The city education department will tender for a small wheeled balloon-battle robot for school workshops.
Two teams each try to burst the other robot's balloon; between matches the same robot serves for programming lessons.

1. Supply: 200 robots a year, in a cheap price class.
2. Duel: it carries two bamboo skewers, 300 mm long and 3.5 to 4.1 mm thick, with their points at least 200 mm ahead of the body and at a height that strikes a like robot's balloon. Behind, it holds one knotted party balloon, about 250 mm across. Pupils change both without tools.
3. Driving: it turns on the spot to aim, and runs at 0.4 m/s or more until the cells are flat.
4. Shoving: a robot that is held fast with its drive on must come to no harm.
5. Control: from a phone over Bluetooth. It stops within 1 s of losing the link.
6. Lessons: it follows black tape 25 mm wide and notices obstacles ahead. Our course is written for the Arduino Uno R3, so that is the controller. Programs are loaded by USB cable without opening the robot.
7. Power: 7.4 V from the protected 18650 cells that schools already hold (3.7 V, 2600 mAh, 18.4 x 68.5 mm). Four hours' driving on a charge. Cells come out without tools for charging, and cells put in backwards do no damage. The off switch is reached from away from the points.
8. Storage: without skewers and balloon it fits a compartment 170 x 170 mm and 180 mm high. It weighs 800 g at most.
9. Looks: the contest has a Viking theme. Pupils draw the robot's face and can change it.
10. Handling: indoor floors. Children will lift it by the head, or by any ornament fixed to the head.
11. Repair: by a teacher with hand tools, with working parts from ordinary hobby suppliers.

---

**What a duel asks of the robot**

1. *Loads.* The summed mass is 600 g, and could reach 690 g once screws and prints are weighed. I calculate with 690 g, or 6.8 N. The cases are cruising, a start to 0.5 m/s in half a second, a shove at the limit of grip, and a lift by one ornament.

2. *Aim with the whole robot.* Two wheels on one axle, driven in opposite senses, turn it on the spot. A steered axle needs a turning circle. A turret for the skewers needs a third motor and a bearing. The skewers are therefore fixed to the head.

3. *Two round decks, 140 mm across.* On a single deck, the cell holder (41 mm), motor driver (43), controller (53.4) and obstacle sensor on its bracket (16.6) take 154 mm one behind another. That just fits a 170 mm disc, but the head over it would have (170/140)² = 1.47 times the surface to make. With two decks, cells and driver lie below and the controller above. The gap is 30 mm because the driver's heat sink reaches 3 + 1.6 + 24 = 28.6 mm; a 25 mm standoff would be too short.

4. *Decks of 3 mm acrylic.* Aluminium of the same thickness would add about 107 g and use up the mass limit. Acrylic cracks from sharp inside corners, so the wheel bays have 1.5 mm radii. Threadlocker crazes it, so screws into standoffs have a nylon patch.

**Wheels that push as hard as they grip**

5. *Motors.* Each wheel has a bought 1:48 gear motor with a 65 mm wheel.
   - Need: 0.004 N m cruising and about 0.022 N m for the quick start, rotor included (estimates).
   - Motor and reducer: 0.078 N m stalled, 0.02 N m continuous.
   - Grip: stall gives 0.078/0.0325 = 2.4 N. A tyre carrying 3 N at a friction of 0.8 slips at the same force, so a stronger motor gains nothing.
   - Shaft and bearings: the acetal shaft runs in the gearbox's bores. 3 N of weight and 2.4 N of push make 3.8 N, and 3.8 N x 18.5 mm on its flattened section (about 10 mm³) gives 7 MPa in bending, or about 14 at the sharp step beside it; acetal bears about 25 MPa in endless turning.
   - Speed: 200 rpm x π x 65 mm = 0.68 m/s unloaded. A 1:120 gearbox would give 0.27 m/s and miss the target.

6. *Hanging the motors.* Two T-shaped acrylic tabs drop through the lower deck on either side of each gearbox. Two M3 x 30 screws clamp them. The deck between the tabs is 0.08 mm wider than the gearbox, so the screws grip deck and gearbox together without brackets.

7. *Two castors, one of them clear of the floor.* The centre of mass lies about 7 mm behind the axle and 63 mm up. A stop harder than 9.81 x 7/63 = 1.1 m/s² tips the robot forward, so it needs a front castor. If both castors were level with the tyres, a tall one could lift the drive wheels. The front one hangs on 8 mm standoffs and the rear on 10 mm, which leaves the front roller 2.25 mm clear.

**A head that holds points and balloon**

8. *Skewers.* Their sockets rise 4° and toe in 2.5°. The points lie 243 mm ahead of the deck, 88 mm apart and 137 mm above the floor. A like robot's balloon has its middle at about 128 mm, or 122 mm if it drags, so they strike near its middle. An O-ring in each mouth is squeezed 10% by a 3.5 mm stick and 27% by a 4 mm one. If a point catches while the robot spins, the side force is 2 x 2.4 x 58.5/313 = 0.9 N, which bends a 3.5 mm stick to 0.9 x 282/4.2 = 60 MPa; bamboo breaks at 100 MPa or more.

9. *Helmet.* A printed PLA dome with a 2 mm wall carries sockets, horns and a keyhole for the balloon's neck. Moulding would need tooling for 200 a year, and a thermoformed shell would need its sockets added. The horns are glued in by 12 x 7 mm tenons. The whole robot hung from one horn's tip gives 6.8 x 55/98 = 3.8 MPa. Doubled for a jerk and trebled for the sharp root, that is 23 MPa, against about 50 for PLA along its layers.

10. *Face.* A curled card springs into slits beside the helmet's window. It lifts out for lessons, when the ultrasonic ranger behind it has to see.

**Cells, sensors and leads**

11. *Cell drawer.* Two cells in series lie in a holder on a dovetail tray. One finger frees its latch and it slides 64 mm, which brings both cells clear of the upper deck. A fixed holder would mean removing the helmet at every charge. The switch is in the tray's rear panel, away from the points.

12. *Protection.* Stalled motors and electronics take 2 + 0.15 A, under the 2.5 A that the cells' resettable fuse holds. Each motor has its own, holding 0.4 A, which should end a stall in about 10 s on full cells. The driver's current returns through a 0.1 ohm resistor on the shield, where the controller measures it. The shield's other small parts, which are not listed yet, include a diode that is to trip the main fuse if the cells are reversed.

13. *Line sensors.* Two hang between the castors, 14 mm apart, with their eyes 5 mm above the floor. Both eyes then lie wholly within 25 mm tape. One keeper stops them from turning.

14. *Leads.* Motor leads pass behind the motors, up through the lower deck and under bridges on the tray's runner. Only the battery lead moves: it folds in a hairpin between a tie on the tray and one on the upper deck. A plug-on shield shares out power and signals on keyed sockets; only the radio's is not keyed.

**Making 200 a year**

- Decks and tabs: laser-cut acrylic. All holes come in the same cut, and the tabs from offcuts.
- Helmet, horns and ranger bracket: printed PLA. Each has a flat side to print on, and the skewer sockets are drilled afterwards in a jig.
- Tray, runner and sensor keeper: printed PETG, which the runner's latch needs in order to flex.
- Face: card, cut flat and curled.
- Shield: two-layer FR4 board.
- Bought: motors, wheels, castors, boards, cells, holder, switch, standoffs and screws.

**Assembly and service**

1. Drop the tabs through the lower deck and bolt the motors between them.
2. Fit runner, castor standoffs, driver, castors and the other standoffs.
3. Slide in the tray and fit its stop screw from below, through the lower deck's large hole.
4. Fit line sensors and keeper, then push on the wheels.
5. Build up the upper deck, screw it down and plug in the leads.
6. Glue horns and O-rings into the helmet, and fit it with four screws.
7. At the arena, add face, balloon and skewers.

For service, a USB port opens at the back of the helmet. With the helmet off, the motor terminals are reached through slots in the upper deck; for the front two, the ranger has to come off its bracket first.

**Check against the brief**

1. Volume: no moulds needed, but the printing hours for 200 sets are still to be added up. Price: not costed; parts and labour must be priced before release.
2. Reach: met, 243 mm. Height: met, 9 to 15 mm above the balloon's middle. Changing skewers and balloon without tools: met. The hold of O-rings and keyhole: to be tested.
3. Turning on the spot: met. Speed: to be tested at the end of a charge. At 3 V a cell the motors get 4.2 V, hence 140 rpm unloaded and about 0.42 m/s under load, with 0.18 V lost in the motor's fuse and the measuring resistor, but the cells' protection may cut off only below that. At 2.5 V a cell it would be (5 - 1.8)/6 x 0.68 = 0.36 m/s at best, so the library through which programs are to drive the motors has to stop them at 3 V. A program that sets the motor pins itself escapes that stop and can miss the speed, so the cut-off asked for in point 4 must act at 3 V a cell too.
4. Stall: to be tested on full cells, and on run-down ones once that library is written; missed on run-down ones without it: 1 A x 4.2/6 = 0.7 A is more than the 0.4 A that a motor bears for good, but its fuse is sure to trip only at 0.8 A. A fuse sure to trip at 0.4 A would hold only about 0.2 A, and plain driving takes (0.6 - 0.15)/2 = 0.225 A a motor. The library is therefore to watch the driver's current. Plain driving gives 0.45 A x 0.1 ohm = 45 mV and one stalled motor (0.7 + 0.225) x 0.1 = 93 mV, which the controller reads in steps of 5 mV. A drive that stays stalled for 1 s is to be stopped for 8 s, so that even 1 A heats a motor only like √(1/9) = 0.33 A. Pupils' own programs are to use the library too, but one that sets the motor pins itself goes unguarded: a cut-off that needs no program has to be worked out.
5. Phone control and stopping on a lost link: to be tested, as both rest on the controller's program. The radio's serial link suits Android phones, not iPhones. The department has yet to be asked which its schools use; iPhones would need a Bluetooth Low Energy module.
6. Controller: met, an Arduino Uno R3. USB: met, through a 16 x 15 mm port. Line and obstacles: to be tested; the ranger looks out 105 mm above the floor, and may have to be tilted to see low things. In a duel the face covers the ranger.
7. Four hours: to be tested. The cells should last 2.6 Ah/0.6 A = 4.3 h, less the charge that the stop at 3 V a cell leaves unused. The controller's maker advises 7 V or more but allows 6 V, which is where that stop comes. Its regulator then still gives about 6 - 1.1 = 4.9 V, and the processor needs 4.5 V; radio and sensors, sold for 5 V, must be tried on that too. Removal and switch: met. Reversed cells: missed until the diode is chosen, which has to bear 5 A and more until the fuse trips; then to be tested.
8. Size: met, about 147 x 143 x 159 mm. Mass: met by estimate, 600 to 690 g.
9. Looks: met. The card face's hold: to be tested, as it is sprung by only 0.2 mm a side.
10. Lifting: to be tested. The horn's tenon holds by calculation, but its glue and the helmet's wall have yet to be calculated. Indoor floors: to be tried on carpet and door strips, as the line sensors hang only 5 mm up.
11. Repair: met for the bought parts, though changing a motor takes a soldering iron; missed for the shield, which comes from us, as do the printed and cut parts. A wiring plan must let a teacher build a spare on a stock Uno prototyping board; whether the sockets and the lamp fit there has to be worked out. Files for the printed and cut parts must go with it.

Weak spots that I accept:
- A hard stop nods the robot about 4° onto its front roller.
- The driver loses about 1.8 V.
- Without encoders, it does not hold a perfectly straight course.
- The plugs on driver, ranger and line sensors are not keyed. Turned round, the ranger's feeds its board backwards, so plugs and boards must be marked.
- The motor screws' heads pass 1.1 mm from the wheel hubs.

The model below lacks a cut-off for stalls and low cells that needs no program, the diode against reversed cells and the wiring plan for a spare shield, and all three hold up its release. The stops at a stall and at 3 V a cell are still to be written with the controller's program, which is no part of the model.

design.py (build123d, millimetres) builds the pieces and their assembly, and ends with product, the parts list, where each made piece names the folder of its shop programs. Its other words: bodies: what moves as one, the first standing still; joins: how the copies of a body hold; joints: a tree, each at 0 in the pose drawn; after: joints that move first; holds_by: the pair that keeps a setting, or hand, or load; loose: taken away before the rest moves; flexible: thin and springy; stops: copies that meet at the end of a range; couples: gears, screws, belts and cables; rolls: how it runs on the floor; cables: drawn only; order: each copy with the way it comes from, and how far; show: about six seconds of the product at work; along: threaded on before the wire is fixed; limbs: a latch, tab or flap that bends as part of its piece; yearly: how many are made in a year; spec: the ratings, loads, sizes and flows of such a product; drives: what moves each axis; tools: tool points with their payload. Part 1 of 3:

FILE: design.py
"""Balloon-duel robot: a round two-deck chassis with differential drive under a printed Viking helmet.
x runs along the axle to the robot's left, -y is forward, z is up; the origin lies on the floor under the axle."""
import functools
import math

from build123d import *


UP = (Align.CENTER, Align.CENTER, Align.MIN)
DOWN = (Align.CENTER, Align.CENTER, Align.MAX)
SIDES = (1, -1)  # left, right

# Fasteners
M3, M3_CLEAR, M3_HEAD, NUT_H, NUT_HEX_H, HEX_AF = 3, 3.4, 5.6, 4, 2.6, 5.5  # all nuts have a nylon insert
LOW_HEAD = (6, 0.8)
TIE_W, TIE_T, TIE_SPAN, TIE_X, TIE_Y = 2.5, 1, 7, 27.4, -15
TIE_SLOT = (TIE_T + 1.5, TIE_W + 1)
SIGNAL_D, LEAD_D, SUPPLY_D, LEAD_PITCH = 1.2, 1.3, 1.6, 2.2
INSERT_D, INSERT_L = 4, 4

# Wheels
WHEEL_D, WHEEL_W, WHEEL_X = 65, 26, 58.5
RIM_D, RIM_SEAT_D, RIM_BORE = 51, 48.6, 46
SPOKES, SPOKE_TURN, TREAD_BLOCKS, TREAD_DEPTH = 5, 10, 24, 1.2
HUB_BOSS_D, HUB_BOSS_OUT = 9, 5  # takes 8 mm of the shaft
AXLE_Z = WHEEL_D / 2

# TT gear motor: output shaft along z, motor toward -x
CASE_W, CASE_T, CASE_WALL, CASE_SPLIT = 22.5, 18.8, 1.2, 11.4
CASE_NOSE, CASE_BACK, COLLAR_END = 11.3, -26.3, -37.3
SHAFT_D, SHAFT_FLAT, SHAFT_OUT, SHAFT_GRIP = 5.4, 3.7, 9, 0.04
MOUNT_X, MOUNT_PITCH, LUG_X = 20.5, 17.5, 14.3
CAN_D, CAN_FLAT, CAN_END, CAP_END, STRAP_END = 20.2, 15.1, -46.3, -50.3, -53
MODULE, PIN_D = 0.5, 2
PINION_TEETH, CROWN_TEETH = 8, 24  # tooth counts
FIRST_STAGE, SECOND_STAGE, THIRD_STAGE = (9, 36), (15, 30), (15, 30)
PIN_X = -MODULE * sum(FIRST_STAGE) / 2
CASE_SCREWS = [(-23.9, s * 5.8) for s in SIDES]
MOTOR_TABS = [(CAP_END + 1.8, s * 4.8) for s in SIDES]
CASE_OUTER_X = 39.5
CASE_INNER_X = CASE_OUTER_X - CASE_T
DISC_D, DISC_T, DISC_SLOTS, DISC_X = 25, 2.5, 20, 13.5  # the kit's encoder discs, which nothing reads

# Decks
DECK_D, DECK_T, DECK_GAP = 140, 3, 30
LOWER_Z = AXLE_Z + CASE_W / 2
LOWER_TOP = LOWER_Z + DECK_T
UPPER_Z = LOWER_TOP + DECK_GAP
UPPER_TOP = UPPER_Z + DECK_T
WAIST_X, WHEEL_BAY, EAR_R = CASE_OUTER_X + DECK_T, 74, 3
RING_R, RING_ANGLES = 65, (-41, -31, -22, 0, 22, 31, 41)  # spare holes along the front edge
FRONT_POSTS = [(s * 34.5, -40) for s in SIDES]
REAR_POSTS = [(s * 43, 47.5) for s in SIDES]  # beside the battery tray's way out
CABLE_HOLE_D, CABLE_HOLE_Y = 16, -16
# Each way passes the plug of its finished lead: the sensor's own (8.0 across corners) below, a three-way XH (10.6) and a two-way XH (8.4) above.
LOWER_SENSOR_WAYS, LOWER_SENSOR_WAY_D = [(s * 34.5, -29.5) for s in SIDES], 9
SENSOR_WAYS, SENSOR_WAY_D = [(s * 30.5, -30) for s in SIDES], 11.5
LOOP_Y = -3  # the plane in which the battery lead folds
SUPPLY_WAY, SUPPLY_WAY_D, SUPPLY_TIE_X = (-42, LOOP_Y), 10, -31
LEAD_WAY_Y, LEAD_WAY_D = 57, 5
DRIVER_WAY, DRIVER_WAY_Y, TERMINAL_WAY = (44, 8), -26.5, (16, 4.5)
SLOT_W, SLOT_L, SLOT_X, SLOT_PITCH, SLOT_ROWS, SLOT_Y = 3.4, 30, 39, 10, 5, 2
CENTRE_HOLE_D, VENT_L, VENT_Y = 24, 18, -59.5

# Motor tabs
TAB_W, TAB_HEAD_W, TAB_HEAD_H, TAB_END, TAB_PLAY, RELIEF_R = 12, 19, 3.5, 4.5, 0.2, 0.8
TAB_NIP = 0.04  # the deck between two tabs is this much wider a side than the gearbox, so the motor screws clamp both
NUT_ROOMS = [(5, 16), (10, 7)]  # beside each upper motor nut, for a spanner and for the nut's way onto its screw

# Castors
CASTOR_Y, CASTOR_H = 45, 33.5
FRONT_CASTOR_Y, FRONT_FLANGE_TURN = -46, 90  # its flange lies lengthwise, which keeps the screws from under the driver's terminal pins
# The robot rests on its tyres and the rear castor. The front one hangs on shorter standoffs, so that tall castors or small wheels cannot lift the tyres;
# a hard stop nods the robot onto it.
FRONT_CASTOR_POST, REAR_CASTOR_POST = 8, 10
CASTOR_PLATE, CASTOR_HOLES, CASTOR_T = (38, 32), (30, 24), 1
ROLLER_D, ROLLER_W, TRAIL, RIVET_D = 25, 13, 12, 4
RACE_R, RACE_Z, BALL_D, BALLS, KING_PIN_D, CROWN_Z = 10, -3.5, 3, 16, 6, -5
FRONT_CASTOR_Z, REAR_CASTOR_Z = LOWER_Z - FRONT_CASTOR_POST, LOWER_Z - REAR_CASTOR_POST
ROLLER_Z = ROLLER_D / 2 - CASTOR_H

# Helmet: its origin lies on the upper deck
DOME_R, DOME_Z, WALL = 64.5, 4, 2
HELMET_RIM_D, HELMET_RIM_H, RIM_GAP_X = 140, 4.5, 32
BAND_R, BAND_FRONT, RIB_R = 66.5, -30, 68.5
RIBS, RIB_FOOT, BAND_FOOT = [(-11.5, -4), (-1.5, 5.5), (8, 13)], 28, 45
WINDOW_X, BROW_MID, BROW_SIDE, SLIT_W = 39.5, 34.5, 37.5, 1.4
PILLAR_R, PILLAR_LAND, PILLAR_TURN, PILLAR_LEAN = 66.8, 1.5, -39, -5
BOSS_D, BOSS_R, BOSS_RISE, BOSS_TURN = 39, 69.5, 21, -1
CURL_D, CURL_RISE, CURL_TURN = 19, 17, -22
HELMET_FEET = [(s * 36.5, -52.5) for s in SIDES]
HELMET_SCREWS = HELMET_FEET + REAR_POSTS  # the rear pair goes on through the deck into the standoffs
NICHE_D = 7.5
KEYHOLE_X, KEYHOLE_D, KEYHOLE_Z, NECK_SLOT, NECK_Z = -5, 11, 21, 2.4, 9.5
USB_PORT = (16, 15)  # passes the moulded body of a USB-B plug

# Skewers and their sockets
SKEWER_D, SKEWER_L, SKEWER_POINT = 4, 300, 16
SOCKET_AT, SOCKET_TOE, SOCKET_RISE = (56.5, -32.5, 37.5), 2.5, 4
SOCKET_D, SOCKET_DEPTH = 4.3, 18
# An O-ring in each socket's open mouth is squeezed 27% by a stick of 4 and 10% by one of 3.5.
GRIP_BORE, GRIP_CORD, GRIP_SEAT_D, GRIP_SEAT_DEPTH = 3, 1.5, 6.2, 2.5
SOCKET_PROFILE = [(0, -28), (4.5, -25.5), (6, -20), (5.4, -14), (6, -7), (5.8, -2), (4.4, 0)]
CLAW_ANGLES = (35, 150, 270)

# Horns: along, trailing edge, leading edge and thickness of each feather
HORN_ROOT, HORN_YAW, HORN_LEAN, HORN_RISE = (42.5, 28.5, 40), 15, 3, 42
FEATHERS = [
    [(-18, -4, 12, 9), (0, -5, 14, 10), (13, -6, 14, 10), (27, -6, 8, 8.5), (39, -7, 6, 8), (48, -6.5, 6, 7), (53.5, -3, 3.5, 4.5)],
    [(-18, -10, 3, 7), (2, -14, 3, 8), (18, -17, 2, 7.5), (32, -18, 0, 7), (43, -15.5, -1, 6.5), (51, -9.5, -2, 4)],
    [(-18, -12, -4, 5.5), (0, -18, -6, 6.5), (10, -22, -9, 6.5), (18, -24, -11, 6), (25, -22, -15, 4)],
    [(-18, -11, -2, 6), (4, -15, -4, 7.4), (22, -19.5, -7, 7.2), (35, -19.8, -9.5, 6.2), (41, -18, -12.5, 3.6)],
    [(-18, 5, 18.5, 3.6), (-2, 6, 18, 3.8), (5, 7, 15.8, 5), (14, 5, 15.5, 7), (22, 3, 12, 6), (29, 1, 7, 4)],  # the shoulder, which flares into the dome
    [(-18, -1, 6, 10), (0, 2, 9.5, 11), (13, 4, 11.5, 11), (27, -1.5, 5.5, 9.4), (39, -3, 3.5, 8.8), (49, -2.5, 2.5, 7.2)],  # the ridge
]
TENON_W, TENON_T, TENON_L, TENON_PLAY, GLUE_LINE = 12, 7, 13, 0.25, 0.05
HORN_BOSS_AT, HORN_BOSS_D, HORN_BOSS_IN = (25, 31), 19, 48.5

# Face sheet
FACE_T, FACE_Y, FACE_R, FACE_ARC, FACE_FLAT, FACE_CORNER_R, FACE_WING = 0.3, -66, 44, 112, 1.5, 14, 6.5  # the wings stand 0.2 wider a side than the window, and spring against it
FACE_DIP, FACE_TOP, FACE_WING_DROP = 44, 58, 11

# Balloon: length and radius along its pear shape
BALLOON_R, BALLOON_MID, BALLOON_SKIN = 122, 172, 0.1
BALLOON_PEAR = [(0, 1.7), (6, 10), (18, 29), (38, 54), (68, 81), (102, 103), (138, 117.5)]
BALLOON_SWING, BALLOON_LIFT, NECK_L, NECK_D, KNOT_D = 52.5, 12.5, 28, 3.4, 9

# Boards
PCB_T, PIN_PITCH, XH_PITCH = 1.6, 2.54, 2.5
PIN_W, CONTACT_W = 0.64, 0.6  # a square header pin, and the contact that grips it
DRIVER_W, DRIVER_HOLES, DRIVER_Y, DRIVER_SPACER = 43, 37, -44, 3
SINK_H, SOLDER_H = 24, 1.4
TERMINAL_PIN = 3.8  # of a 5 mm terminal block, from the board's top
DRIVER_Z = LOWER_TOP + DRIVER_SPACER
DRIVER_TOP = DRIVER_Z + PCB_T
DRIVER_CLAMP_X = 17.75
DRIVER_OUTS, DRIVER_INS, DRIVER_HEADER, CLAMP_Z = (5.5, 10.5), (2.8, 7.8, 12.8), (-7.9, 18), 4
UNO_L, UNO_W, UNO_Y, UNO_POST, UNO_SOCKET_H = 68.6, 53.4, 14.3, 10, 8.5
UNO_Z = UPPER_TOP + UNO_POST
USB_AT, USB_Z = (1.7, 38.1), PCB_T + 5.5  # the USB-B socket of an Uno R3
SHIELD_Z = UNO_Z + PCB_T + UNO_SOCKET_H + PIN_PITCH
SHIELD_TOP = SHIELD_Z + PCB_T
SHIELD_REAR, SHIELD_EAR, LAMP_AT = 19, (37, -41, -24), (32.5, -36)
SHUNT_AT, SHUNT_PITCH, SHUNT_D, SHUNT_L = (-10, 1), 6 * PIN_PITCH, 4, 10  # measures the driver's current
# Sockets on the shield: poles and middle
SOCKETS = {"J1": (2, (-12, 13)), "J2": (2, (8, -29)), "J3": (6, (-13, -29)), "J4": (4, (-3, -11)), "J5": (3, (17.8, -29)), "J6": (3, (-16, -19))}
RADIO_AT, RADIO_SOCKET_L = (13, -21), 8.5
XH_H, PLUG_H = 7, 9
RANGER_Y, RANGER_Z, CAN_PITCH, TRANSDUCER_D, TRANSDUCER_H = -40, 25, 26, 16, 12
RANGER_SIZE, RANGER_HOLES, RANGER_PINS = (45, 20), (40.6, 15.6), 7.5
BRACKET_T, BRACKET_W, BRACKET_FOOT, BRACKET_FOOT_T = 5, 48, 15, 3
BRACKET_SCREWS = [(s * 17, RANGER_Y - 10) for s in SIDES]
JUMPER_L = 14

# Line sensors: side by side between the two castors' sweeps, which they clear by 2.8 or more
SENSOR_X, SENSOR_Y, SENSOR_POST = 7, 10.5, 30
SENSOR_POSTS = [(s * SENSOR_X, SENSOR_Y) for s in SIDES]
SENSOR_W, SENSOR_FRONT, SENSOR_BACK, SENSOR_EYE_Y, SENSOR_PINS_Y = 10, -28, 7, -24.5, 5.5  # from the module's screw hole
KEEPER_L, KEEPER_T, KEEPER_CHEEK, KEEPER_PLAY = 12, 2, 1.6, 0.15

# Resettable fuses
FUSE_T, FUSE_PITCH, FUSE_LEG_D, SLEEVE_D, SLEEVE_L = 3, 5.1, 0.5, 1.8, 5
MOTOR_FUSE_D, MOTOR_FUSE_DROP, CELL_FUSE_D, CELL_FUSE_DROP = 7.4, 8, 11.4, 7.5
MOTOR_FUSE_X, CELL_FUSE_AT = TIE_X + (LEAD_PITCH - FUSE_PITCH) / 2, (-16.5, 59.8)
JAW_X = 15.5  # how far a wire goes into the driver's side terminals
CLAMP_SCREW_D, CLAMP_SCREW_L = 2.5, 8.5 - CLAMP_Z - FUSE_LEG_D / 2

# Battery tray: a drawer that comes out at the back, as the cells are charged outside the robot; heights are from the lower deck
HOLDER_L, HOLDER_W, HOLDER_H, HOLDER_Y, HOLDER_FLOOR = 77, 41, 20, 26.5, 1.5
HOLDER_HOLES, CELL_PITCH, CELL_D, CELL_L = [(-18, -10), (18, 10)], 20, 18.4, 68.5
TRAY_TRAVEL = 64  # the front cell then lies 1.3 behind the upper deck, and 19 of the rails stay in the runner
RUNNER_FRONT, RUNNER_W, RUNNER_BASE, RUNNER_H, RUNNER_PLAY, RUNNER_FLARE = 20, 27, 1.2, 4, 0.3, 2.5
RAIL_IN, RAIL_OUT, RAIL_LAND = 3.3, 10, 0.4  # a 45 degree dovetail
RUNNER_SEAT, EAR_W, BRIDGE_Y, BRIDGE_L = 1.4, 8.4, 34, 7
TRAY_FLOOR_Z, TRAY_FLOOR_T, TRAY_W, TRAY_NOSE, TONGUE_W = RUNNER_H + RUNNER_PLAY, 1.6, 50, -19.5, 36
TRAY_TOP = TRAY_FLOOR_Z + TRAY_FLOOR_T
PANEL_Y, PANEL_W, PANEL_H, PANEL_T, WEB_T = 68, 56, 25, 2, 1.6
STOP_Y, STOP_BOSS, STOP_BLOCK = -15, (9, 7), (5.4, 7)  # the stop screw is reached through the lower deck's big hole
LATCH_X, LATCH_T, LATCH_ROOT, LATCH_CATCH, LATCH_TAB, LATCH_SWING = 21.2, 2.8, 40, 1.2, 8, 4
SWITCH_Z, SWITCH_PLAY = 14.5, 0.2
TRAY_TIE_X, TIE_RECESS, GUIDE_D, GUIDE_AT = -15, 1.2, 2.2, (53.5, TRAY_TOP + 1.1)
HOLDER_Z = LOWER_TOP + TRAY_TOP


def polar(radius, degrees):
    return radius * math.cos(math.radians(degrees)), radius * math.sin(math.radians(degrees))


def corners(size, y=0):
    """The four points of a rectangular hole pattern."""
    return [(s * size[0] / 2, y + t * size[1] / 2) for t in (-1, 1) for s in SIDES]


def row(middle, count, pitch):
    """Pin centres along x."""
    return [(middle[0] + (k - (count - 1) / 2) * pitch, middle[1]) for k in range(count)]


def on_uno(u, v):
    """A point of the Arduino Uno R3 drawing, from the middle of the board, whose USB end faces the rear."""
    return v - UNO_W / 2, UNO_L / 2 - u


UNO_HOLES = [on_uno(14, 2.5), on_uno(66.1, 7.6), on_uno(66.1, 35.5)]
# Uno R3 header strips in the order of their pin numbers: power, analogue, D0 to D7, D8 to SCL
UNO_STRIPS = [[on_uno(u + way * k * PIN_PITCH, v) for k in range(count)] for u, v, way, count in ((27.94, 2.54, 1, 8), (50.8, 2.54, 1, 6), (63.5, 50.8, -1, 8), (41.66, 50.8, -1, 10))]
UNO_PINS = [pin for strip in UNO_STRIPS for pin in strip]
FRONT_CASTOR_POSTS, REAR_CASTOR_POSTS = corners(CASTOR_HOLES[::-1], FRONT_CASTOR_Y), corners(CASTOR_HOLES, CASTOR_Y)
CASTOR_POSTS = FRONT_CASTOR_POSTS + REAR_CASTOR_POSTS
DRIVER_SCREWS = corners((DRIVER_HOLES, DRIVER_HOLES), DRIVER_Y)
UNO_POSTS = [(x, y + UNO_Y) for x, y in UNO_HOLES]
TAB_XS = [s * x for s in SIDES for x in (CASE_OUTER_X + DECK_T / 2, CASE_INNER_X - DECK_T / 2)]


# ---------------------------------------------------------------- chassis

@functools.cache
def make_lower_deck():
    with BuildPart() as deck:
        with BuildSketch() as plan:
            Circle(DECK_D / 2)
            with Locations(*[(s * (WAIST_X + DECK_D / 2), 0) for s in SIDES]):
                Rectangle(DECK_D, WHEEL_BAY, mode=Mode.SUBTRACT)
            fillet([v for v in plan.vertices() if abs(v.X) > WAIST_X + 1], EAR_R)
            fillet([v for v in plan.vertices() if abs(abs(v.X) - WAIST_X) < 0.1], 1.5)  # acrylic cracks from sharp inside corners
            for x in TAB_XS:  # a slot and a notch for each pair of tabs, relieved at the corners of the land between them
                away = math.copysign(1, x) * (1 if abs(x) > CASE_OUTER_X else -1)
                with Locations((x + away * (TAB_NIP + TAB_PLAY / 2), MOUNT_X)):
                    Rectangle(DECK_T + TAB_PLAY, TAB_W + TAB_PLAY, mode=Mode.SUBTRACT)
                    with Locations(*[(-away * (DECK_T + TAB_PLAY - RELIEF_R) / 2, s * (TAB_W + TAB_PLAY - RELIEF_R) / 2) for s in SIDES]):
                        Circle(RELIEF_R, mode=Mode.SUBTRACT)
            with BuildSketch(mode=Mode.SUBTRACT) as rooms:
                for length, width in NUT_ROOMS:
                    with Locations(*[(s * (CASE_INNER_X - DECK_T - length / 2), MOUNT_X) for s in SIDES]):
                        Rectangle(length, width)
                fillet(rooms.vertices(), 1.2)
            with BuildSketch(mode=Mode.SUBTRACT) as crosses:  # for the slotted discs
                with Locations(*[(s * (DISC_X + DISC_T / 2), 0) for s in SIDES]):
                    Rectangle(7, 18)
                    Rectangle(14, 8)
                fillet(crosses.vertices(), 1.5)
            with Locations(*[(s * TIE_X + t * TIE_SPAN / 2, TIE_Y) for s in SIDES for t in SIDES]):
                RectangleRounded(*TIE_SLOT, 1, mode=Mode.SUBTRACT)  # ties hold the motor leads down
            with Locations(*LOWER_SENSOR_WAYS):
                Circle(LOWER_SENSOR_WAY_D / 2, mode=Mode.SUBTRACT)
            with Locations((0, CABLE_HOLE_Y)):
                Circle(CABLE_HOLE_D / 2, mode=Mode.SUBTRACT)
            with Locations(*[(s * TIE_X, LEAD_WAY_Y) for s in SIDES]):
                Circle(LEAD_WAY_D / 2, mode=Mode.SUBTRACT)
            with Locations(*FRONT_POSTS, *REAR_POSTS, *CASTOR_POSTS, *SENSOR_POSTS, *DRIVER_SCREWS, *[polar(RING_R, a - 90) for a in RING_ANGLES]):
                Circle(M3_CLEAR / 2, mode=Mode.SUBTRACT)
        extrude(amount=DECK_T)
    return deck.part


@functools.cache
def make_upper_deck():
    with BuildPart() as deck:
        with BuildSketch():
            Circle(DECK_D / 2)
            Circle(CENTRE_HOLE_D / 2, mode=Mode.SUBTRACT)
            with Locations(*[(s * SLOT_X, y) for s in SIDES for y, _ in row((SLOT_Y, 0), SLOT_ROWS, SLOT_PITCH) if s > 0 or abs(y - LOOP_Y) > SLOT_PITCH]):
                SlotOverall(SLOT_L, SLOT_W, mode=Mode.SUBTRACT)
            with Locations(*[(SUPPLY_TIE_X, LOOP_Y + t * TIE_SPAN / 2) for t in SIDES]):
                RectangleRounded(*TIE_SLOT, 1, rotation=90, mode=Mode.SUBTRACT)  # a tie anchors the battery lead
            with Locations((0, VENT_Y)):  # over the driver's heat sink
                SlotOverall(VENT_L, SLOT_W, mode=Mode.SUBTRACT)
            with Locations((0, DRIVER_WAY_Y)):
                SlotOverall(*DRIVER_WAY, mode=Mode.SUBTRACT)
            with Locations(*[(s * DRIVER_CLAMP_X, DRIVER_Y + DRIVER_OUTS[1]) for s in SIDES]):  # a screwdriver reaches the motor terminals
                SlotOverall(*TERMINAL_WAY, rotation=90, mode=Mode.SUBTRACT)
            with Locations(*SENSOR_WAYS):
                Circle(SENSOR_WAY_D / 2, mode=Mode.SUBTRACT)
            with Locations(SUPPLY_WAY):
                Circle(SUPPLY_WAY_D / 2, mode=Mode.SUBTRACT)
            with Locations(*FRONT_POSTS, *REAR_POSTS, *UNO_POSTS, *BRACKET_SCREWS, *HELMET_FEET):
                Circle(M3_CLEAR / 2, mode=Mode.SUBTRACT)
        extrude(amount=DECK_T)
    return deck.part


@functools.cache
def make_motor_tab():
    """A T that hangs on the lower deck; its origin lies at the height of the axle."""
    shoulder, foot = LOWER_TOP - AXLE_Z, -MOUNT_PITCH / 2 - TAB_END
    with BuildPart() as tab:
        with BuildSketch() as plan:
            with Locations((0, (shoulder + foot) / 2)):
                Rectangle(TAB_W, shoulder - foot)
            with Locations((0, shoulder + TAB_HEAD_H / 2)):
                Rectangle(TAB_HEAD_W, TAB_HEAD_H)
            fillet(plan.vertices().group_by(Axis.Y)[0] + plan.vertices().group_by(Axis.Y)[-1], 1.5)
            with Locations(*[(s * (TAB_W / 2 + 0.2), shoulder - RELIEF_R + 0.1) for s in SIDES]):
                Circle(RELIEF_R, mode=Mode.SUBTRACT)  # round undercuts in place of sharp corners
            with GridLocations(1, MOUNT_PITCH, 1, 2):
                Circle(M3_CLEAR / 2, mode=Mode.SUBTRACT)
        extrude(amount=DECK_T)
    return tab.part


@functools.cache
def make_battery_tray():
    """A drawer for the cell holder on two dovetail rails. Its rear panel takes the switch, and its tongue the stop screw and the lead's tie; its origin lies on the lower deck."""
    front, back, inside = HOLDER_Y - HOLDER_W / 2, HOLDER_Y + HOLDER_W / 2, PANEL_Y - PANEL_T
    with BuildPart() as tray:
        with BuildSketch(Plane.XZ.offset(-inside)):  # rails
            rise = TRAY_FLOOR_Z - RUNNER_BASE - RAIL_LAND
            Polygon((RAIL_IN, RUNNER_BASE), (RAIL_OUT, RUNNER_BASE), (RAIL_OUT, RUNNER_BASE + RAIL_LAND), (RAIL_OUT - rise, TRAY_FLOOR_Z), (RAIL_IN, TRAY_FLOOR_Z), align=None)
            mirror(about=Plane.YZ)
        extrude(amount=inside - TRAY_NOSE)
        with BuildSketch():  # their tips taper
            Polygon((RAIL_OUT - RUNNER_FLARE, TRAY_NOSE), (RAIL_OUT + RUNNER_FLARE, TRAY_NOSE), (RAIL_OUT + RUNNER_FLARE, TRAY_NOSE + 2 * RUNNER_FLARE), align=None)
            mirror(about=Plane.YZ)
        extrude(amount=TRAY_FLOOR_Z, mode=Mode.SUBTRACT)
        with BuildSketch(Plane.XY.offset(TRAY_FLOOR_Z)):  # floor; the tongue keeps the lead off the slotted discs
            Polygon((0, TRAY_NOSE), (RAIL_OUT, TRAY_NOSE), (TONGUE_W / 2, TRAY_NOSE + 8), (TONGUE_W / 2, front), (TRAY_W / 2, front + 7), (TRAY_W / 2, inside), (0, inside), align=None)
            mirror(about=Plane.YZ)
        extrude(amount=TRAY_FLOOR_T)
        with BuildSketch(Plane.XZ.offset(-PANEL_Y)) as panel:
            with Locations((0, TRAY_FLOOR_Z)):
                Rectangle(PANEL_W, PANEL_H - TRAY_FLOOR_Z, align=(Align.CENTER, Align.MIN))
            fillet(panel.vertices().group_by(Axis.Y)[-1], 4)
            with Locations((0, RUNNER_BASE)):  # the foot stops on the runner's end
                Rectangle(TONGUE_W, TRAY_FLOOR_Z, align=(Align.CENTER, Align.MIN))
            with Locations((PANEL_W / 2, RUNNER_BASE)):  # the latch hooks behind this lug
                Rectangle(PANEL_W / 2 - LATCH_X - LATCH_T - RUNNER_PLAY, TRAY_FLOOR_Z, align=(Align.MAX, Align.MIN))
            with Locations((0, SWITCH_Z)):
                Rectangle(SWITCH_CUT_L + SWITCH_PLAY, SWITCH_CUT_W + SWITCH_PLAY, mode=Mode.SUBTRACT)  # a 21 x 15 rocker switch's cut-out, eased for printing
        extrude(amount=PANEL_T)
        with BuildSketch(*[Plane.YZ.offset(s * (TRAY_W - WEB_T) / 2) for s in SIDES]):  # webs brace the panel, and one guides the switched lead
            Polygon((back + 0.5, TRAY_TOP), (inside, TRAY_TOP), (inside, PANEL_H - 4), (back + 0.5, TRAY_TOP + 1.5), align=None)
            with Locations(GUIDE_AT):
                Circle(GUIDE_D / 2, mode=Mode.SUBTRACT)
        extrude(amount=WEB_T / 2, both=True)
        with Locations(*[(x, HOLDER_Y + y, TRAY_TOP) for x, y in HOLDER_HOLES]):
            Cone(1.45, 0.9, 1.2, align=UP)  # pegs in the holder's screw holes take the knocks
        for x, y, length, width, top in ((0, STOP_Y, STOP_BOSS[0], STOP_BOSS[0], TRAY_FLOOR_Z + STOP_BOSS[1]), (TRAY_TIE_X, LOOP_Y, TIE_SPAN + 5, 6, TRAY_FLOOR_Z + TIE_RECESS + DECK_T)):
            with BuildSketch(Plane.YZ.offset(x)):  # bosses for the stop screw's insert and for the tie, with ramps to print on
                Polygon((y - length / 2, TRAY_TOP), (y + length / 2 + top - TRAY_TOP, TRAY_TOP), (y + length / 2, top), (y - length / 2, top), align=None)
            extrude(amount=width / 2, both=True)
        with Locations((0, STOP_Y, TRAY_FLOOR_Z)):
            Cylinder(INSERT_D / 2, INSERT_L + 2, align=UP, mode=Mode.SUBTRACT)
        with Locations((TRAY_TIE_X, LOOP_Y, TRAY_FLOOR_Z)):  # the tie lies sunk in the underside
            Box(TIE_W + 0.5, TIE_SPAN + TIE_T + 1, TIE_RECESS, align=UP, mode=Mode.SUBTRACT)
            with GridLocations(1, TIE_SPAN, 1, 2):
                Box(TIE_W + 0.5, TIE_T + 1, PANEL_H, align=UP, mode=Mode.SUBTRACT)
    return tray.part


@functools.cache
def make_tray_runner():
    """The tray's dovetail way, under the rear castor's four screws, with the tray's stop and latch and two bridges that pin the motor leads; its origin lies on the lower deck."""
    end, ear = PANEL_Y - PANEL_T, CASTOR_HOLES[0] / 2 + EAR_W / 2
    wide, knee, lip = RAIL_OUT + RUNNER_PLAY, RUNNER_BASE + RAIL_LAND + 0.1, RUNNER_H - RAIL_LAND
    with BuildPart() as runner:
        with BuildSketch() as plan:
            root = BRIDGE_Y - BRIDGE_L / 2
            Polygon((0, RUNNER_FRONT), (RUNNER_W / 2, RUNNER_FRONT), (RUNNER_W / 2, root - 6), (ear - 2.2, root - 3), (ear - 2.2, root), (ear, root), (ear, root + BRIDGE_L), (RUNNER_W / 2, LATCH_ROOT + 1),
                    (RUNNER_W / 2, end - 17), (ear, end - 12), (ear, end), (0, end), align=None)
            mirror(about=Plane.YZ)
            hook, outer = PANEL_Y + 0.2, LATCH_X + LATCH_T  # latch: a finger pushes its tab inward, until the rear ear stops it
            tip = outer + RUNNER_PLAY + LATCH_CATCH
            Polygon((RUNNER_W / 2, root + BRIDGE_L), (ear, root), (outer, root), (outer, hook), (tip, hook), (tip, hook + 1), (outer - 0.4, hook + 5), (outer - 0.4, hook + LATCH_TAB),
                    (LATCH_X, hook + LATCH_TAB), (LATCH_X, LATCH_ROOT), (LATCH_X - 1, LATCH_ROOT - 1), (RUNNER_W / 2, LATCH_ROOT - 1), align=None)
            fillet([v for v in plan.vertices() if v.Y > hook + LATCH_TAB - 0.1 or abs(v.Y - LATCH_ROOT) < 0.1], 1)
        extrude(amount=RUNNER_H)
        with Locations(*[(s * (TIE_X + ear + 4) / 2, BRIDGE_Y) for s in SIDES]):
            Box(TIE_X + 4 - ear, BRIDGE_L, 2.8, align=UP)
        with Locations(*[(s * TIE_X, BRIDGE_Y) for s in SIDES]):
            Box(LEAD_PITCH + LEAD_D + 0.3, BRIDGE_L, LEAD_D - 0.1, align=UP, mode=Mode.SUBTRACT)
        with BuildSketch(Plane.XZ.offset(-end)):  # the way
            Polygon((0, RUNNER_BASE), (wide, RUNNER_BASE), (wide, knee), (wide - lip + knee, lip), (wide - lip + knee, RUNNER_H), (0, RUNNER_H), align=None)
            mirror(about=Plane.YZ)
        extrude(amount=end - RUNNER_FRONT, mode=Mode.SUBTRACT)
        with BuildSketch(Plane.XY.offset(RUNNER_BASE)):  # its flared mouth
            Polygon((0, end - 2 * RUNNER_FLARE), (wide - lip + knee - 0.2, end - 2 * RUNNER_FLARE), (wide + RUNNER_FLARE, end), (0, end), align=None)
            mirror(about=Plane.YZ)
        extrude(amount=RUNNER_H, mode=Mode.SUBTRACT)
        with BuildSketch(Plane.XY.offset(RUNNER_BASE)) as block:  # the stop screw's head ends here
            with Locations((0, STOP_Y + M3_HEAD / 2 + TRAY_TRAVEL)):
                Rectangle(*STOP_BLOCK, align=(Align.CENTER, Align.MIN))
            chamfer(block.vertices().group_by(Axis.Y)[-1], 1.5)
        extrude(amount=RUNNER_H - RUNNER_BASE)
        with Locations(*REAR_CASTOR_POSTS):
            Cylinder(M3_CLEAR / 2, RUNNER_H, align=UP, mode=Mode.SUBTRACT)
            with Locations((0, 0, RUNNER_SEAT)):
                Cylinder(LOW_HEAD[0] / 2 + 0.2, RUNNER_H, align=UP, mode=Mode.SUBTRACT)
        with Locations(*at(REAR_CASTOR_POSTS[:2], RUNNER_SEAT)):  # the front seats run out beside the motor tabs
            Box(LOW_HEAD[0] + 0.4, RUNNER_FRONT, RUNNER_H, align=(Align.CENTER, Align.MAX, Align.MIN), mode=Mode.SUBTRACT)
    return runner.part


@functools.cache
def make_sensor_keeper():
    """A bar under both line sensors. Their two screws hold it, and its two channels keep the boards from turning; the channels' floor is z = 0."""
    half = SENSOR_W / 2 + KEEPER_PLAY
    with BuildPart() as keeper:
        with BuildSketch(Plane.XY.offset(-KEEPER_T)):
            with Locations((0, 4 - KEEPER_L / 2)):
                RectangleRounded(2 * (SENSOR_X + half + KEEPER_CHEEK), KEEPER_L, 0.5)
            with GridLocations(2 * SENSOR_X, 1, 2, 1):
                Circle(M3_CLEAR / 2, mode=Mode.SUBTRACT)
        extrude(amount=KEEPER_T + PCB_T)
        with BuildSketch(Plane.XZ):  # channels with a lead-in
            with GridLocations(2 * SENSOR_X, 1, 2, 1):
                Polygon((-half, 0), (half, 0), (half, PCB_T - 0.4), (half + 0.3, PCB_T), (-half - 0.3, PCB_T), (-half, PCB_T - 0.4), align=None)
        extrude(amount=KEEPER_L, both=True, mode=Mode.SUBTRACT)
    return keeper.part


@functools.cache
def make_ranger_bracket():
    """An angle whose upright takes both transducers of an HC-SR04; its origin lies on the upper deck, under the ranger's board."""
    with BuildPart() as bracket:
        with BuildSketch(Plane.XZ) as upright:
            Rectangle(BRACKET_W, RANGER_Z + 11, align=(Align.CENTER, Align.MIN))
            fillet(upright.vertices().group_by(Axis.Y)[-1], 10)
            with Locations(*[(s * CAN_PITCH / 2, RANGER_Z) for s in SIDES]):
                Circle(TRANSDUCER_D / 2 + 0.2, mode=Mode.SUBTRACT)
            with Locations((0, RANGER_Z - 10)):
                RectangleRounded(12, 10, 1.5, mode=Mode.SUBTRACT)  # clears the crystal
            with Locations((0, RANGER_Z + RANGER_PINS + 3.5)):
                RectangleRounded(11, 10, 1, mode=Mode.SUBTRACT)  # and the header's solder joints
            with Locations(*[(s * RANGER_HOLES[0] / 2, RANGER_Z - RANGER_HOLES[1] / 2) for s in SIDES]):
                Circle(0.7, mode=Mode.SUBTRACT)  # pilots for 1.7 mm screws
        extrude(amount=BRACKET_T)
        with BuildSketch() as foot:
            Rectangle(BRACKET_W, BRACKET_FOOT, align=(Align.CENTER, Align.MAX))
            fillet(foot.vertices().group_by(Axis.Y)[0], 5)
            with Locations(*[(x, y - RANGER_Y) for x, y in BRACKET_SCREWS]):
                Circle(M3_CLEAR / 2, mode=Mode.SUBTRACT)
        extrude(amount=BRACKET_FOOT_T)
        with BuildSketch(Plane.YZ):  # gusset
            Polygon((-BRACKET_T, BRACKET_FOOT_T), (-BRACKET_T, BRACKET_FOOT_T + 7), (-BRACKET_T - 7, BRACKET_FOOT_T), align=None)
        extrude(amount=1.5, both=True)
    return bracket.part


# ---------------------------------------------------------------- helmet

def skewer_place(side):
    """At the mouth of a socket, z toward the skewer's point."""
    x, y, z = SOCKET_AT
    return Pos(side * x, y, z) * Rot(0, 0, -side * SOCKET_TOE) * Rot(90 - SOCKET_RISE, 0, 0)


def horn_place(side):
    """At the root of a horn, x along it, z across its flat inner face."""
    x, y, z = HORN_ROOT
    return Pos(side * x, y, z) * Rot(0, 0, -side * HORN_YAW) * Rot(0, side * HORN_LEAN, 0) * Rot(HORN_RISE, 0, 0) * Plane.YZ.location


def on_dome(turn, rise):
    """At the dome's centre, z pointing out through its left side."""
    return Pos(0, 0, DOME_Z) * Rot(0, 0, turn) * Rot(0, 90 - rise, 0)


@functools.cache
def dome(radius):
    with BuildPart() as solid:
        with BuildSketch(Plane.YZ):
            with BuildLine():
                Polyline((0, DOME_Z + radius), (0, 0), (radius, 0), (radius, DOME_Z))
                CenterArc((0, DOME_Z), radius, 0, 90)
            make_face()
        revolve(axis=Axis.Z)
    return solid.part


def arch(radius, front, back, foot):
    """A band that arches over the dome from side to side, from foot degrees above its equator."""
    with BuildPart() as band:
        with BuildSketch(Plane.XY.offset(DOME_Z)) as section:
            Circle(radius)
            Circle(DOME_R - WALL / 2, mode=Mode.SUBTRACT)
            with Locations((0, (front + back) / 2)):
                Rectangle(HELMET_RIM_D, back - front, align=(Align.MIN, Align.CENTER), mode=Mode.INTERSECT)
            fillet([v for v in section.vertices() if math.hypot(v.X, v.Y) > DOME_R], 0.6)
        revolve(axis=Axis((0, 0, DOME_Z), (0, -1, 0)), revolution_arc=180 - 2 * foot)
    return band.part.rotate(Axis((0, 0, DOME_Z), (0, -1, 0)), foot)


def pillar():
    """The raised left side of the window's frame; its rear edge stands square on the dome."""
    with BuildPart() as side:
        add(dome(PILLAR_R))
        split(bisect_by=Plane.YZ.offset(WINDOW_X - 0.5))
        split(bisect_by=Plane(on_dome(PILLAR_TURN - 90, -PILLAR_LEAN)))
        with Locations((0, 0, DOME_Z)):  # a flat land along the window's edge
            Cylinder(math.sqrt(PILLAR_R ** 2 - (WINDOW_X + PILLAR_LAND) ** 2), HELMET_RIM_D, rotation=(0, 90, 0), mode=Mode.INTERSECT)
    return side.part


def helmet_side():
    """The left boss with its flutes and curl, and the clawed socket that grows out of it."""
    with BuildPart() as boss:
        with BuildSketch(Plane.XZ):
            with BuildLine():
                edge = math.sqrt(BOSS_R ** 2 - (BOSS_D / 2 - 3) ** 2)
                crown = RadiusArc((0, BOSS_R), (BOSS_D / 2 - 3, edge), BOSS_R)
                TangentArc(crown @ 1, (BOSS_D / 2, edge - 3), tangent=crown % 1)
                Polyline((BOSS_D / 2, edge - 3), (BOSS_D / 2 + 3.5, 56), (0, 56), (0, BOSS_R))  # its skirt slopes into the dome
            make_face()
        revolve(axis=Axis.Z)
        with Locations(*[Rot(0, 0, a) * Rot(0, 8.5, 0) * Pos(0, 0, BOSS_R + 0.6) * Rot(0, 90, 0) for a in (-35, 0, 35, 70)]):
            Cylinder(1.6, 13, mode=Mode.SUBTRACT)
    with BuildPart() as curl:
        Cylinder(CURL_D / 2, BAND_R + 2, align=UP)
        fillet(curl.edges().group_by(Axis.Z)[-1], 1)
        with Locations((0, 0, BAND_R + 2.5)):
            Torus(CURL_D / 2 - 4, 2, mode=Mode.SUBTRACT)
        split(bisect_by=Plane.XY.offset(58))
    with BuildPart() as socket:
        with BuildSketch(Plane.XZ):
            with BuildLine():
                Spline(*SOCKET_PROFILE)
                Polyline(SOCKET_PROFILE[-1], (0, 0), SOCKET_PROFILE[0])
            make_face()
        revolve(axis=Axis.Z)
        with Locations(*[Rot(0, 0, a) * Pos(3.4, 0, -10) * Rot(0, 10, 0) for a in CLAW_ANGLES]):
            Cone(3.2, 1.4, 17, align=UP)
        with Locations((1, 4.4, -19)):
            Sphere(3.2)
        with BuildSketch(Plane.XZ.offset(-4)):  # a fin stays the socket against the dome
            Polygon((-2, -2), (-15, -1), (-15, -22), (-2, -22), align=None)
        extrude(amount=5)
        with BuildSketch(Plane.XZ):  # and a web under it runs into the curl
            Polygon((-0.5, -2), (-15, -1), (-15, -22), (2.5, -22), (2.5, -10), align=None)
        extrude(amount=10.5)
    return [on_dome(BOSS_TURN, BOSS_RISE) * boss.part, on_dome(CURL_TURN, CURL_RISE) * curl.part, skewer_place(1) * socket.part]


def mortise(grow, start, end):
    """A block round the left horn's tenon."""
    return horn_place(1) * Pos((start + end) / 2, 0, TENON_T / 2) * Solid.make_box(end - start, TENON_W + 2 * grow, TENON_T + 2 * grow, Plane((-(end - start) / 2, -TENON_W / 2 - grow, -TENON_T / 2 - grow)))


def edges_on(part, radius):
    """The edges that lie on the dome of this radius."""
    return [e for e in part.edges() if abs((e @ 0.5 - Vector(0, 0, DOME_Z)).length - radius) < 0.01]


def both_sides(shape):
    return [shape, shape.mirror(Plane.YZ)]


@functools.cache
def make_helmet():
    far = HELMET_RIM_D
    bands = [arch(RIB_R, front, back, RIB_FOOT) for front, back in RIBS] + [arch(BAND_R, BAND_FRONT, RIBS[0][0] + 2, BAND_FOOT)]
    ornaments = [shape for left in [pillar(), *helmet_side()] for shape in both_sides(left)]
    with BuildPart() as inner:  # the room inside, less the bosses for the horns and the rear screws
        add(dome(DOME_R - WALL))
        add(both_sides(on_dome(*HORN_BOSS_AT) * Solid.make_cone(HORN_BOSS_D / 2, HORN_BOSS_D / 2 + 4, 16, Plane.XY.offset(HORN_BOSS_IN))), mode=Mode.SUBTRACT)
        with Locations(*REAR_POSTS):
            Cylinder(NICHE_D / 2 + 1.6, far, align=UP, mode=Mode.SUBTRACT)
    with BuildPart() as window:
        with BuildSketch(Plane.XZ.offset(0.5 - BAND_FRONT)):
            with BuildLine():
                Polyline((-WINDOW_X, BROW_SIDE), (-WINDOW_X, 0), (WINDOW_X, 0), (WINDOW_X, BROW_SIDE), (0, BROW_MID), close=True)
            make_face()
            with Locations(*[(s * (WINDOW_X - SLIT_W / 2), 0) for s in SIDES]):
                Rectangle(SLIT_W, far, align=(Align.CENTER, Align.MIN))  # slits take the wings of the face sheet
        extrude(amount=far)
        with BuildSketch(Plane.YZ):  # blunts the brow's inner edge along the slits
            with Locations((0, DOME_Z)):
                Circle(math.sqrt((DOME_R - WALL) ** 2 - (WINDOW_X - SLIT_W - 0.9) ** 2))
            with Locations((BAND_FRONT - 0.5, 0)):
                Rectangle(far, far, align=(Align.MAX, Align.MIN), mode=Mode.INTERSECT)
        extrude(amount=WINDOW_X, both=True)
    with BuildPart() as rim:
        Cylinder(HELMET_RIM_D / 2, HELMET_RIM_H, align=UP)
        fillet(rim.edges().group_by(Axis.Z)[-1], 1.5)
        with BuildSketch():
            Circle(DOME_R - WALL)
            with Locations(*HELMET_FEET):
                Circle(6.5, mode=Mode.SUBTRACT)  # feet for the front screws
            with Locations((0, FACE_Y + FACE_R)):
                Circle(FACE_R + 0.5)
            Rectangle(2 * RIM_GAP_X, far, align=(Align.CENTER, Align.MAX))
        extrude(amount=HELMET_RIM_H, mode=Mode.SUBTRACT)
    with BuildPart() as helmet:
        add(dome(DOME_R))
        for feature in bands + ornaments:
            add(feature)
        for cut in (inner.part, window.part):
            add(cut, mode=Mode.SUBTRACT)
        chamfer([e for e in edges_on(helmet, DOME_R) if BROW_MID < (e @ 0.5).Z < BROW_SIDE and abs((e @ 0.5).X) < WINDOW_X - 2], 0.5)  # the brow
        add(rim.part)
        add(both_sides(mortise(TENON_PLAY, -TENON_L - 0.5, 14)), mode=Mode.SUBTRACT)
        chamfer([e for e in edges_on(helmet, DOME_R) if (Vector(abs((e @ 0.5).X), (e @ 0.5).Y, (e @ 0.5).Z) - Vector(HORN_ROOT)).length < 11], 0.6)  # lead-in for the tenons
        with Locations(*[skewer_place(s) for s in SIDES]):
            with Locations((0, 0, -SOCKET_DEPTH)):
                Cylinder(SOCKET_D / 2, SOCKET_DEPTH + 1, align=UP, mode=Mode.SUBTRACT)
            with Locations((0, 0, -GRIP_SEAT_DEPTH)):
                Cylinder(GRIP_SEAT_D / 2, GRIP_SEAT_DEPTH + 10, align=UP, mode=Mode.SUBTRACT)
        with Locations(*HELMET_SCREWS):
            Cylinder(M3_CLEAR / 2, HELMET_RIM_H, align=UP, mode=Mode.SUBTRACT)
        with Locations(*[(x, y, HELMET_RIM_H) for x, y in REAR_POSTS]):
            Cylinder(NICHE_D / 2, 30, align=UP, mode=Mode.SUBTRACT)
        with BuildSketch(Plane.XZ.offset(-far / 2)):  # keyhole: the balloon's knot goes in above, and its neck is squeezed down the slot into the seat
            with Locations((KEYHOLE_X, KEYHOLE_Z)):
                Circle(KEYHOLE_D / 2)
            with Locations((KEYHOLE_X, NECK_Z)):
                Circle(NECK_D / 2)
                Rectangle(NECK_SLOT, KEYHOLE_Z - NECK_Z, align=(Align.CENTER, Align.MIN))
            with Locations((on_uno(*USB_AT)[0], UNO_POST + USB_Z)):  # programs are loaded with the helmet on
                RectangleRounded(*USB_PORT, 2)
        extrude(amount=18, mode=Mode.SUBTRACT)
    return helmet.part


def feather_section(x, trailing, leading, thick):
    """A crowned section on a flat back."""
    half, mid = (leading - trailing) / 2, (leading + trailing) / 2
    crown = [(-0.8, 0), (-1, 0.32), (-0.68, 0.8), (0, 1), (0.68, 0.8), (1, 0.32), (0.8, 0)]
    points = [Vector(x, mid + half * a, thick * b) for a, b in crown]
    return Face(Wire([Edge.make_spline(points, parameters=list(range(len(points)))), Edge.make_line(points[-1], points[0])]))


@functools.cache
def make_left_horn():
    seat = horn_place(1).inverse() * dome(DOME_R + GLUE_LINE)
    with BuildPart() as horn:
        for rows in FEATHERS:
            loft([feather_section(*r) for r in rows])
        add(seat, mode=Mode.SUBTRACT)
        with BuildSketch() as tenon:
            with Locations((-TENON_L, 0)):
                Rectangle(TENON_L + 6, TENON_W, align=(Align.MIN, Align.CENTER))
            chamfer(tenon.vertices().group_by(Axis.X)[0], 1)
        extrude(amount=TENON_T)
    return horn.part


@functools.cache
def make_right_horn():
    with BuildPart() as horn:
        add(make_left_horn().mirror(Plane.XY))
    return horn.part


FACE_CORNER = 90 - FACE_ARC / 2


@functools.cache
def make_face_sheet():
    """A mask of curled card with a V-shaped top, worn in duels, which are steered by hand. Its wings spring into the helmet's slits, and it lifts out for roaming by the ranger.
    Its origin lies on the deck at the middle of its front."""
    with BuildPart() as face:
        with BuildSketch():
            with BuildLine():
                for inset in (0, FACE_T):
                    cheek = JernArc((0, inset), (1, 0), FACE_R - inset, FACE_ARC / 2)
                    flat = Line(cheek @ 1, cheek @ 1 + cheek % 1 * FACE_FLAT)
                    corner = JernArc(flat @ 1, flat % 1, FACE_CORNER_R - inset, FACE_CORNER)
                    wing = Line(corner @ 1, corner @ 1 + Vector(0, FACE_WING))
                Line(wing @ 1, wing @ 1 + Vector(FACE_T, 0))
                Line((0, 0), (0, FACE_T))
            make_face()
        extrude(amount=FACE_TOP)
        with BuildSketch(Plane.XZ):
            Polygon((0, FACE_DIP), (WINDOW_X - 3, FACE_TOP), (0, FACE_TOP), align=None)
        extrude(amount=-FACE_R, mode=Mode.SUBTRACT)
        with BuildSketch(Plane.YZ):  # the wings slope down to the rear
            back = (wing @ 1).Y
            Polygon((back - FACE_WING, FACE_TOP), (back, FACE_TOP - FACE_WING_DROP), (back + 1, FACE_TOP - FACE_WING_DROP), (back + 1, FACE_TOP), align=None)
        extrude(amount=FACE_R, mode=Mode.SUBTRACT)
        mirror(about=Plane.YZ)
    return face.part


@functools.cache
def make_skewer():
    r = SKEWER_D / 2
    with BuildPart() as skewer:
        with BuildSketch(Plane.XZ):
            Polygon((0, 0), (r - 0.4, 0), (r, 0.4), (r, SKEWER_L - SKEWER_POINT), (0.2, SKEWER_L), (0, SKEWER_L), align=None)
        revolve(axis=Axis.Z)
    return skewer.part


@functools.cache
def make_skewer_grip():
    with BuildPart() as ring:
        Torus((GRIP_BORE + GRIP_CORD) / 2, GRIP_CORD / 2)
    return ring.part


@functools.cache
def make_balloon():
    """Its origin is the middle of the knot; the neck runs along +y and bends into the body."""
    (x, y), rise = polar(math.cos(math.radians(BALLOON_LIFT)), 90 + BALLOON_SWING), math.sin(math.radians(BALLOON_LIFT))
    way, knee = Vector(x, y, rise), Vector(0, NECK_L, 0)
    with BuildLine() as neck:
        FilletPolyline((0, 0, 0), knee, knee + way * 5.4, radius=7)
    with BuildPart() as body:
        with BuildSketch(Plane.XZ):
            with BuildLine():
                for inset in (0, BALLOON_SKIN):
                    Spline(*[(r - inset, s) for s, r in BALLOON_PEAR], (BALLOON_R - inset, BALLOON_MID), tangents=[(1, 1), (0, 1)])
                    CenterArc((0, BALLOON_MID), BALLOON_R - inset, 0, 90)
                Line((0, BALLOON_MID + BALLOON_R), (0, BALLOON_MID + BALLOON_R - BALLOON_SKIN))
                throat = BALLOON_PEAR[0][1]
                Polyline((throat, 0), (throat - 0.6, -1), (0, -1), (0, 0), (throat - BALLOON_SKIN, 0))
            make_face()
        revolve(axis=Axis.Z)
    with BuildPart() as balloon:
        with BuildSketch(Plane.XZ):
            Circle(NECK_D / 2 - 0.1)
        sweep(path=neck.line)
        Sphere(KNOT_D / 2)
        add(Plane(knee + way * 5.5, z_dir=way).location * body.part)
    return balloon.part


# ---------------------------------------------------------------- wheels

def double_d(play=0.0):
    """The section of the TT motor's output shaft."""
    with BuildSketch(mode=Mode.PRIVATE) as section:
        Circle((SHAFT_D + play) / 2)
        Rectangle(SHAFT_FLAT + play, SHAFT_D + 1, mode=Mode.INTERSECT)
    return section.sketch

@functools.cache
def make_hub():
    """Five-spoke hub; z points outward from the middle of the tyre."""
    face, boss_end = WHEEL_W / 2 - 0.5, -WHEEL_W / 2 - HUB_BOSS_OUT
    with BuildPart() as hub:
        with BuildSketch(Plane.XZ):  # barrel with a lip at each side
            Polygon((RIM_BORE / 2, -face), (RIM_D / 2, -face), (RIM_D / 2, 1.5 - face), (RIM_SEAT_D / 2, 1.5 - face), (RIM_SEAT_D / 2, face - 1.5), (RIM_D / 2, face - 1.5), (RIM_D / 2, face),
                    (RIM_BORE / 2 + 0.8, face), (RIM_BORE / 2 + 0.5, face - 1.5), (RIM_BORE / 2 - 1, face - 2), (RIM_BORE / 2 - 1, face - 8), (RIM_BORE / 2, face - 9), align=None)
        revolve(axis=Axis.Z)
        with BuildSketch(Plane.XY.offset(face - 7)) as star:
            Polygon(*[p for k in range(SPOKES) for p in (polar(RIM_BORE / 2, k * 360 / SPOKES - 6), polar(RIM_BORE / 2, k * 360 / SPOKES + 6), polar(10, (k + 0.5) * 360 / SPOKES))], align=None)
            fillet([v for v in star.vertices() if math.hypot(v.X, v.Y) < 11], 2)
        extrude(amount=5)
        with Locations((0, 0, face - 2)):
            Cone(6, 7.5, 3, align=DOWN, mode=Mode.SUBTRACT)  # dished centre
            with PolarLocations(15, SPOKES):
                Cylinder(0.7, 0.6, align=DOWN, mode=Mode.SUBTRACT)
        with Locations((0, 0, boss_end)):
            Cylinder(HUB_BOSS_D / 2, face - 2.5 - boss_end, align=UP)
        with Locations((0, 0, face - 7)):
            with PolarLocations(RIM_BORE / 4 + 2, SPOKES):
                Box(RIM_BORE / 2 - 3.6, 1.2, 9, align=DOWN)  # ribs behind the spokes
        with BuildSketch(Plane.XY.offset(boss_end)):
            add(double_d(-SHAFT_GRIP), rotation=-SPOKE_TURN)
        extrude(amount=CASE_OUTER_X + SHAFT_OUT - WHEEL_X - boss_end, mode=Mode.SUBTRACT)
        with Locations((0, 0, boss_end)):
            Cone(SHAFT_D / 2 + 0.4, SHAFT_FLAT / 2 - 0.1, 1, align=UP, mode=Mode.SUBTRACT)  # lead-in
    return hub.part


@functools.cache
def make_tyre():
    r, half, bead = WHEEL_D / 2, WHEEL_W / 2, WHEEL_W / 2 - 2
    with BuildPart() as tread:  # one pitch of slanted grooves
        with BuildSketch(Plane.YZ.offset(r - TREAD_DEPTH)):
            for s in SIDES:
                with Locations((s * 1.2, s * 2.2)):
                    Rectangle(1.3, 6, rotation=-25)
                with Locations((s * 4, s * 7.5)):
                    Rectangle(1.3, 7, rotation=20)
        extrude(amount=3)
    with BuildPart() as tyre:
        with BuildSketch(Plane.XZ) as section:
            with Locations(((r + RIM_SEAT_D / 2) / 2, 0)):
                Rectangle(r - RIM_SEAT_D / 2, WHEEL_W)
            fillet(section.vertices().group_by(Axis.X)[-1], 4.5)
            with Locations(*[(RIM_D / 2, s * (bead + 2)) for s in SIDES]):
                Rectangle(4, 4, align=(Align.MAX, Align.CENTER), mode=Mode.SUBTRACT)  # seats of the hub's lips
            with Locations((RIM_SEAT_D / 2, 0)):
                RectangleRounded(10, 2 * bead - 5, 2.5, mode=Mode.SUBTRACT)  # hollow
            with Locations(*[(r, s * 4.6) for s in SIDES]):
                Rectangle(2 * TREAD_DEPTH + 0.2, 1.3, mode=Mode.SUBTRACT)
        revolve(axis=Axis.Z)
        with PolarLocations(0, TREAD_BLOCKS):
            add(tread.part, mode=Mode.SUBTRACT)
        with PolarLocations(r - 0.6, TREAD_BLOCKS):  # notches in the shoulders
            with Locations(*[Pos(0, s * 3, s * (half - 1.2)) * Rot(0, -s * 45, 0) for s in SIDES]):
                Box(4.6, 1.3, 7, mode=Mode.SUBTRACT)
    return tyre.part


@functools.cache
def make_slotted_disc():
    with BuildPart() as disc:
        with BuildSketch():
            Circle(DISC_D / 2)
            with PolarLocations(DISC_D / 2 - 3.5, DISC_SLOTS):
                Rectangle(4, 1.3, mode=Mode.SUBTRACT)
            add(double_d(-SHAFT_GRIP), mode=Mode.SUBTRACT)
        extrude(amount=DISC_T)
    return disc.part


# ---------------------------------------------------------------- TT gear motor, 1:48

MOTOR_AXIS = Pos(0, 0, CASE_T / 2) * Plane.YZ.location  # z along the motor


def teeth(count, shift=0.0, phase=0.0):
    """A spur gear's outline with 20 degree flanks and a little backlash."""
    pitch = MODULE * count / 2
    base, root, tip = pitch * math.cos(math.radians(20)), pitch - (1.25 - shift) * MODULE, pitch + (0.95 + shift) * MODULE
    involute = lambda r: math.tan(a := math.acos(min(base / r, 1))) - a
    half = lambda r: math.degrees((math.pi / 2 + 2 * shift * math.tan(math.radians(20)) - 0.16) / count + involute(pitch) - involute(r))
    radii, edges = (root, (max(root, base) + tip) / 2, tip), []
    for k in range(count):
        middle = phase + k * 360 / count
        rising, falling = ([polar(r, middle + s * half(r)) for r in radii] for s in (-1, 1))
        edges += [Edge.make_three_point_arc(*rising), Edge.make_line(rising[2], falling[2]), Edge.make_three_point_arc(*falling[::-1]), Edge.make_line(falling[0], polar(root, middle + 360 / count - half(root)))]
    return Face(Wire(edges))


def can_section(inset=0.0):
    with BuildSketch(mode=Mode.PRIVATE) as section:
        Circle(CAN_D / 2 - inset)
        Rectangle(CAN_D + 4, CAN_FLAT - 2 * inset, mode=Mode.INTERSECT)
    return section.sketch


@functools.cache
def gear_case():
    with BuildPart() as case:
        with BuildSketch() as plan:
            with Locations(((CASE_NOSE + CASE_BACK) / 2, 0)):
                Rectangle(CASE_NOSE - CASE_BACK, CASE_W)
            fillet(plan.vertices().group_by(Axis.X)[-1], 5)
        extrude(amount=CASE_T)
        with BuildSketch(Plane(MOTOR_AXIS).offset(CASE_BACK)):  # collar round the motor
            add(can_section(-1))
            add(can_section(), mode=Mode.SUBTRACT)
        extrude(amount=COLLAR_END - CASE_BACK)
        with Locations(*[(CASE_BACK - 5, 0, CASE_T / 2 + s * (CAN_FLAT / 2 + 1.3)) for s in SIDES]):
            Box(2, 3, 1)  # hooks for the strap
        with Locations((LUG_X - 0.5, 0, CASE_T / 2)):
            Box(5.4, 5.4, 3)
        with Locations((PIN_X, 0, 0)):
            Cylinder(2, 2, align=DOWN)  # locating peg
        with BuildSketch(Plane.XY.offset(CASE_WALL)) as room:
            with Locations(((CASE_NOSE - CASE_WALL - MOUNT_X) / 2, 0)):
                Rectangle(CASE_NOSE - CASE_WALL + MOUNT_X, CASE_W - 2 * CASE_WALL)
            fillet(room.vertices().group_by(Axis.X)[-1], 5 - CASE_WALL)
            with Locations(*[(-MOUNT_X, s * MOUNT_PITCH / 2) for s in SIDES]):
                Circle(2.6, mode=Mode.SUBTRACT)
        extrude(amount=CASE_T - 2 * CASE_WALL, mode=Mode.SUBTRACT)
        with Locations(MOTOR_AXIS * Pos(0, 0, CASE_BACK)):
            Cylinder(3.1, 7, align=UP, mode=Mode.SUBTRACT)  # the motor's nose and pinion enter here
        with Locations((0, 0, CASE_WALL)):  # bosses space the gears
            Cylinder(3.9, 7, align=UP)
            with Locations((PIN_X, 0)):
                Cylinder(2.2, 3.5, align=UP)
        with Locations((0, 0, CASE_T - CASE_WALL)):
            Cylinder(3.9, 1, align=DOWN)
            with Locations((PIN_X, 0)):
                Cylinder(2.2, 0.7, align=DOWN)
        Cylinder(SHAFT_D / 2 + 0.05, CASE_T, align=UP, mode=Mode.SUBTRACT)  # plain bearings
        with Locations((PIN_X, 0, 0.6)):
            Cylinder(PIN_D / 2, CASE_T - 1.2, align=UP, mode=Mode.SUBTRACT)
        with Locations(*[(-MOUNT_X, s * MOUNT_PITCH / 2) for s in SIDES], (LUG_X, 0)):
            Cylinder(1.55, CASE_T, align=UP, mode=Mode.SUBTRACT)
        with Locations(*CASE_SCREWS):
            Cylinder(1, CASE_T - 1.5, align=UP, mode=Mode.SUBTRACT)
            Cylinder(1.9, 2, align=UP, mode=Mode.SUBTRACT)
    return case.part


@functools.cache
def make_gear_case():
    with BuildPart() as case:
        add(gear_case())
        split(bisect_by=Plane.XY.offset(CASE_SPLIT), keep=Keep.BOTTOM)
    return case.part


@functools.cache
def make_gear_cover():
    with BuildPart() as cover:
        add(gear_case())
        split(bisect_by=Plane.XY.offset(CASE_SPLIT), keep=Keep.TOP)
    return cover.part


@functools.cache
def make_case_screws():
    with BuildPart() as screws:
        with Locations(*[(x, y, 0.5) for x, y in CASE_SCREWS]):
            Cylinder(1.75, 1.5, align=UP)
            Cylinder(1, 15.5, align=UP)
            Box(2, 0.5, 1.6, mode=Mode.SUBTRACT)
            Box(0.5, 2, 1.6, mode=Mode.SUBTRACT)
    return screws.part
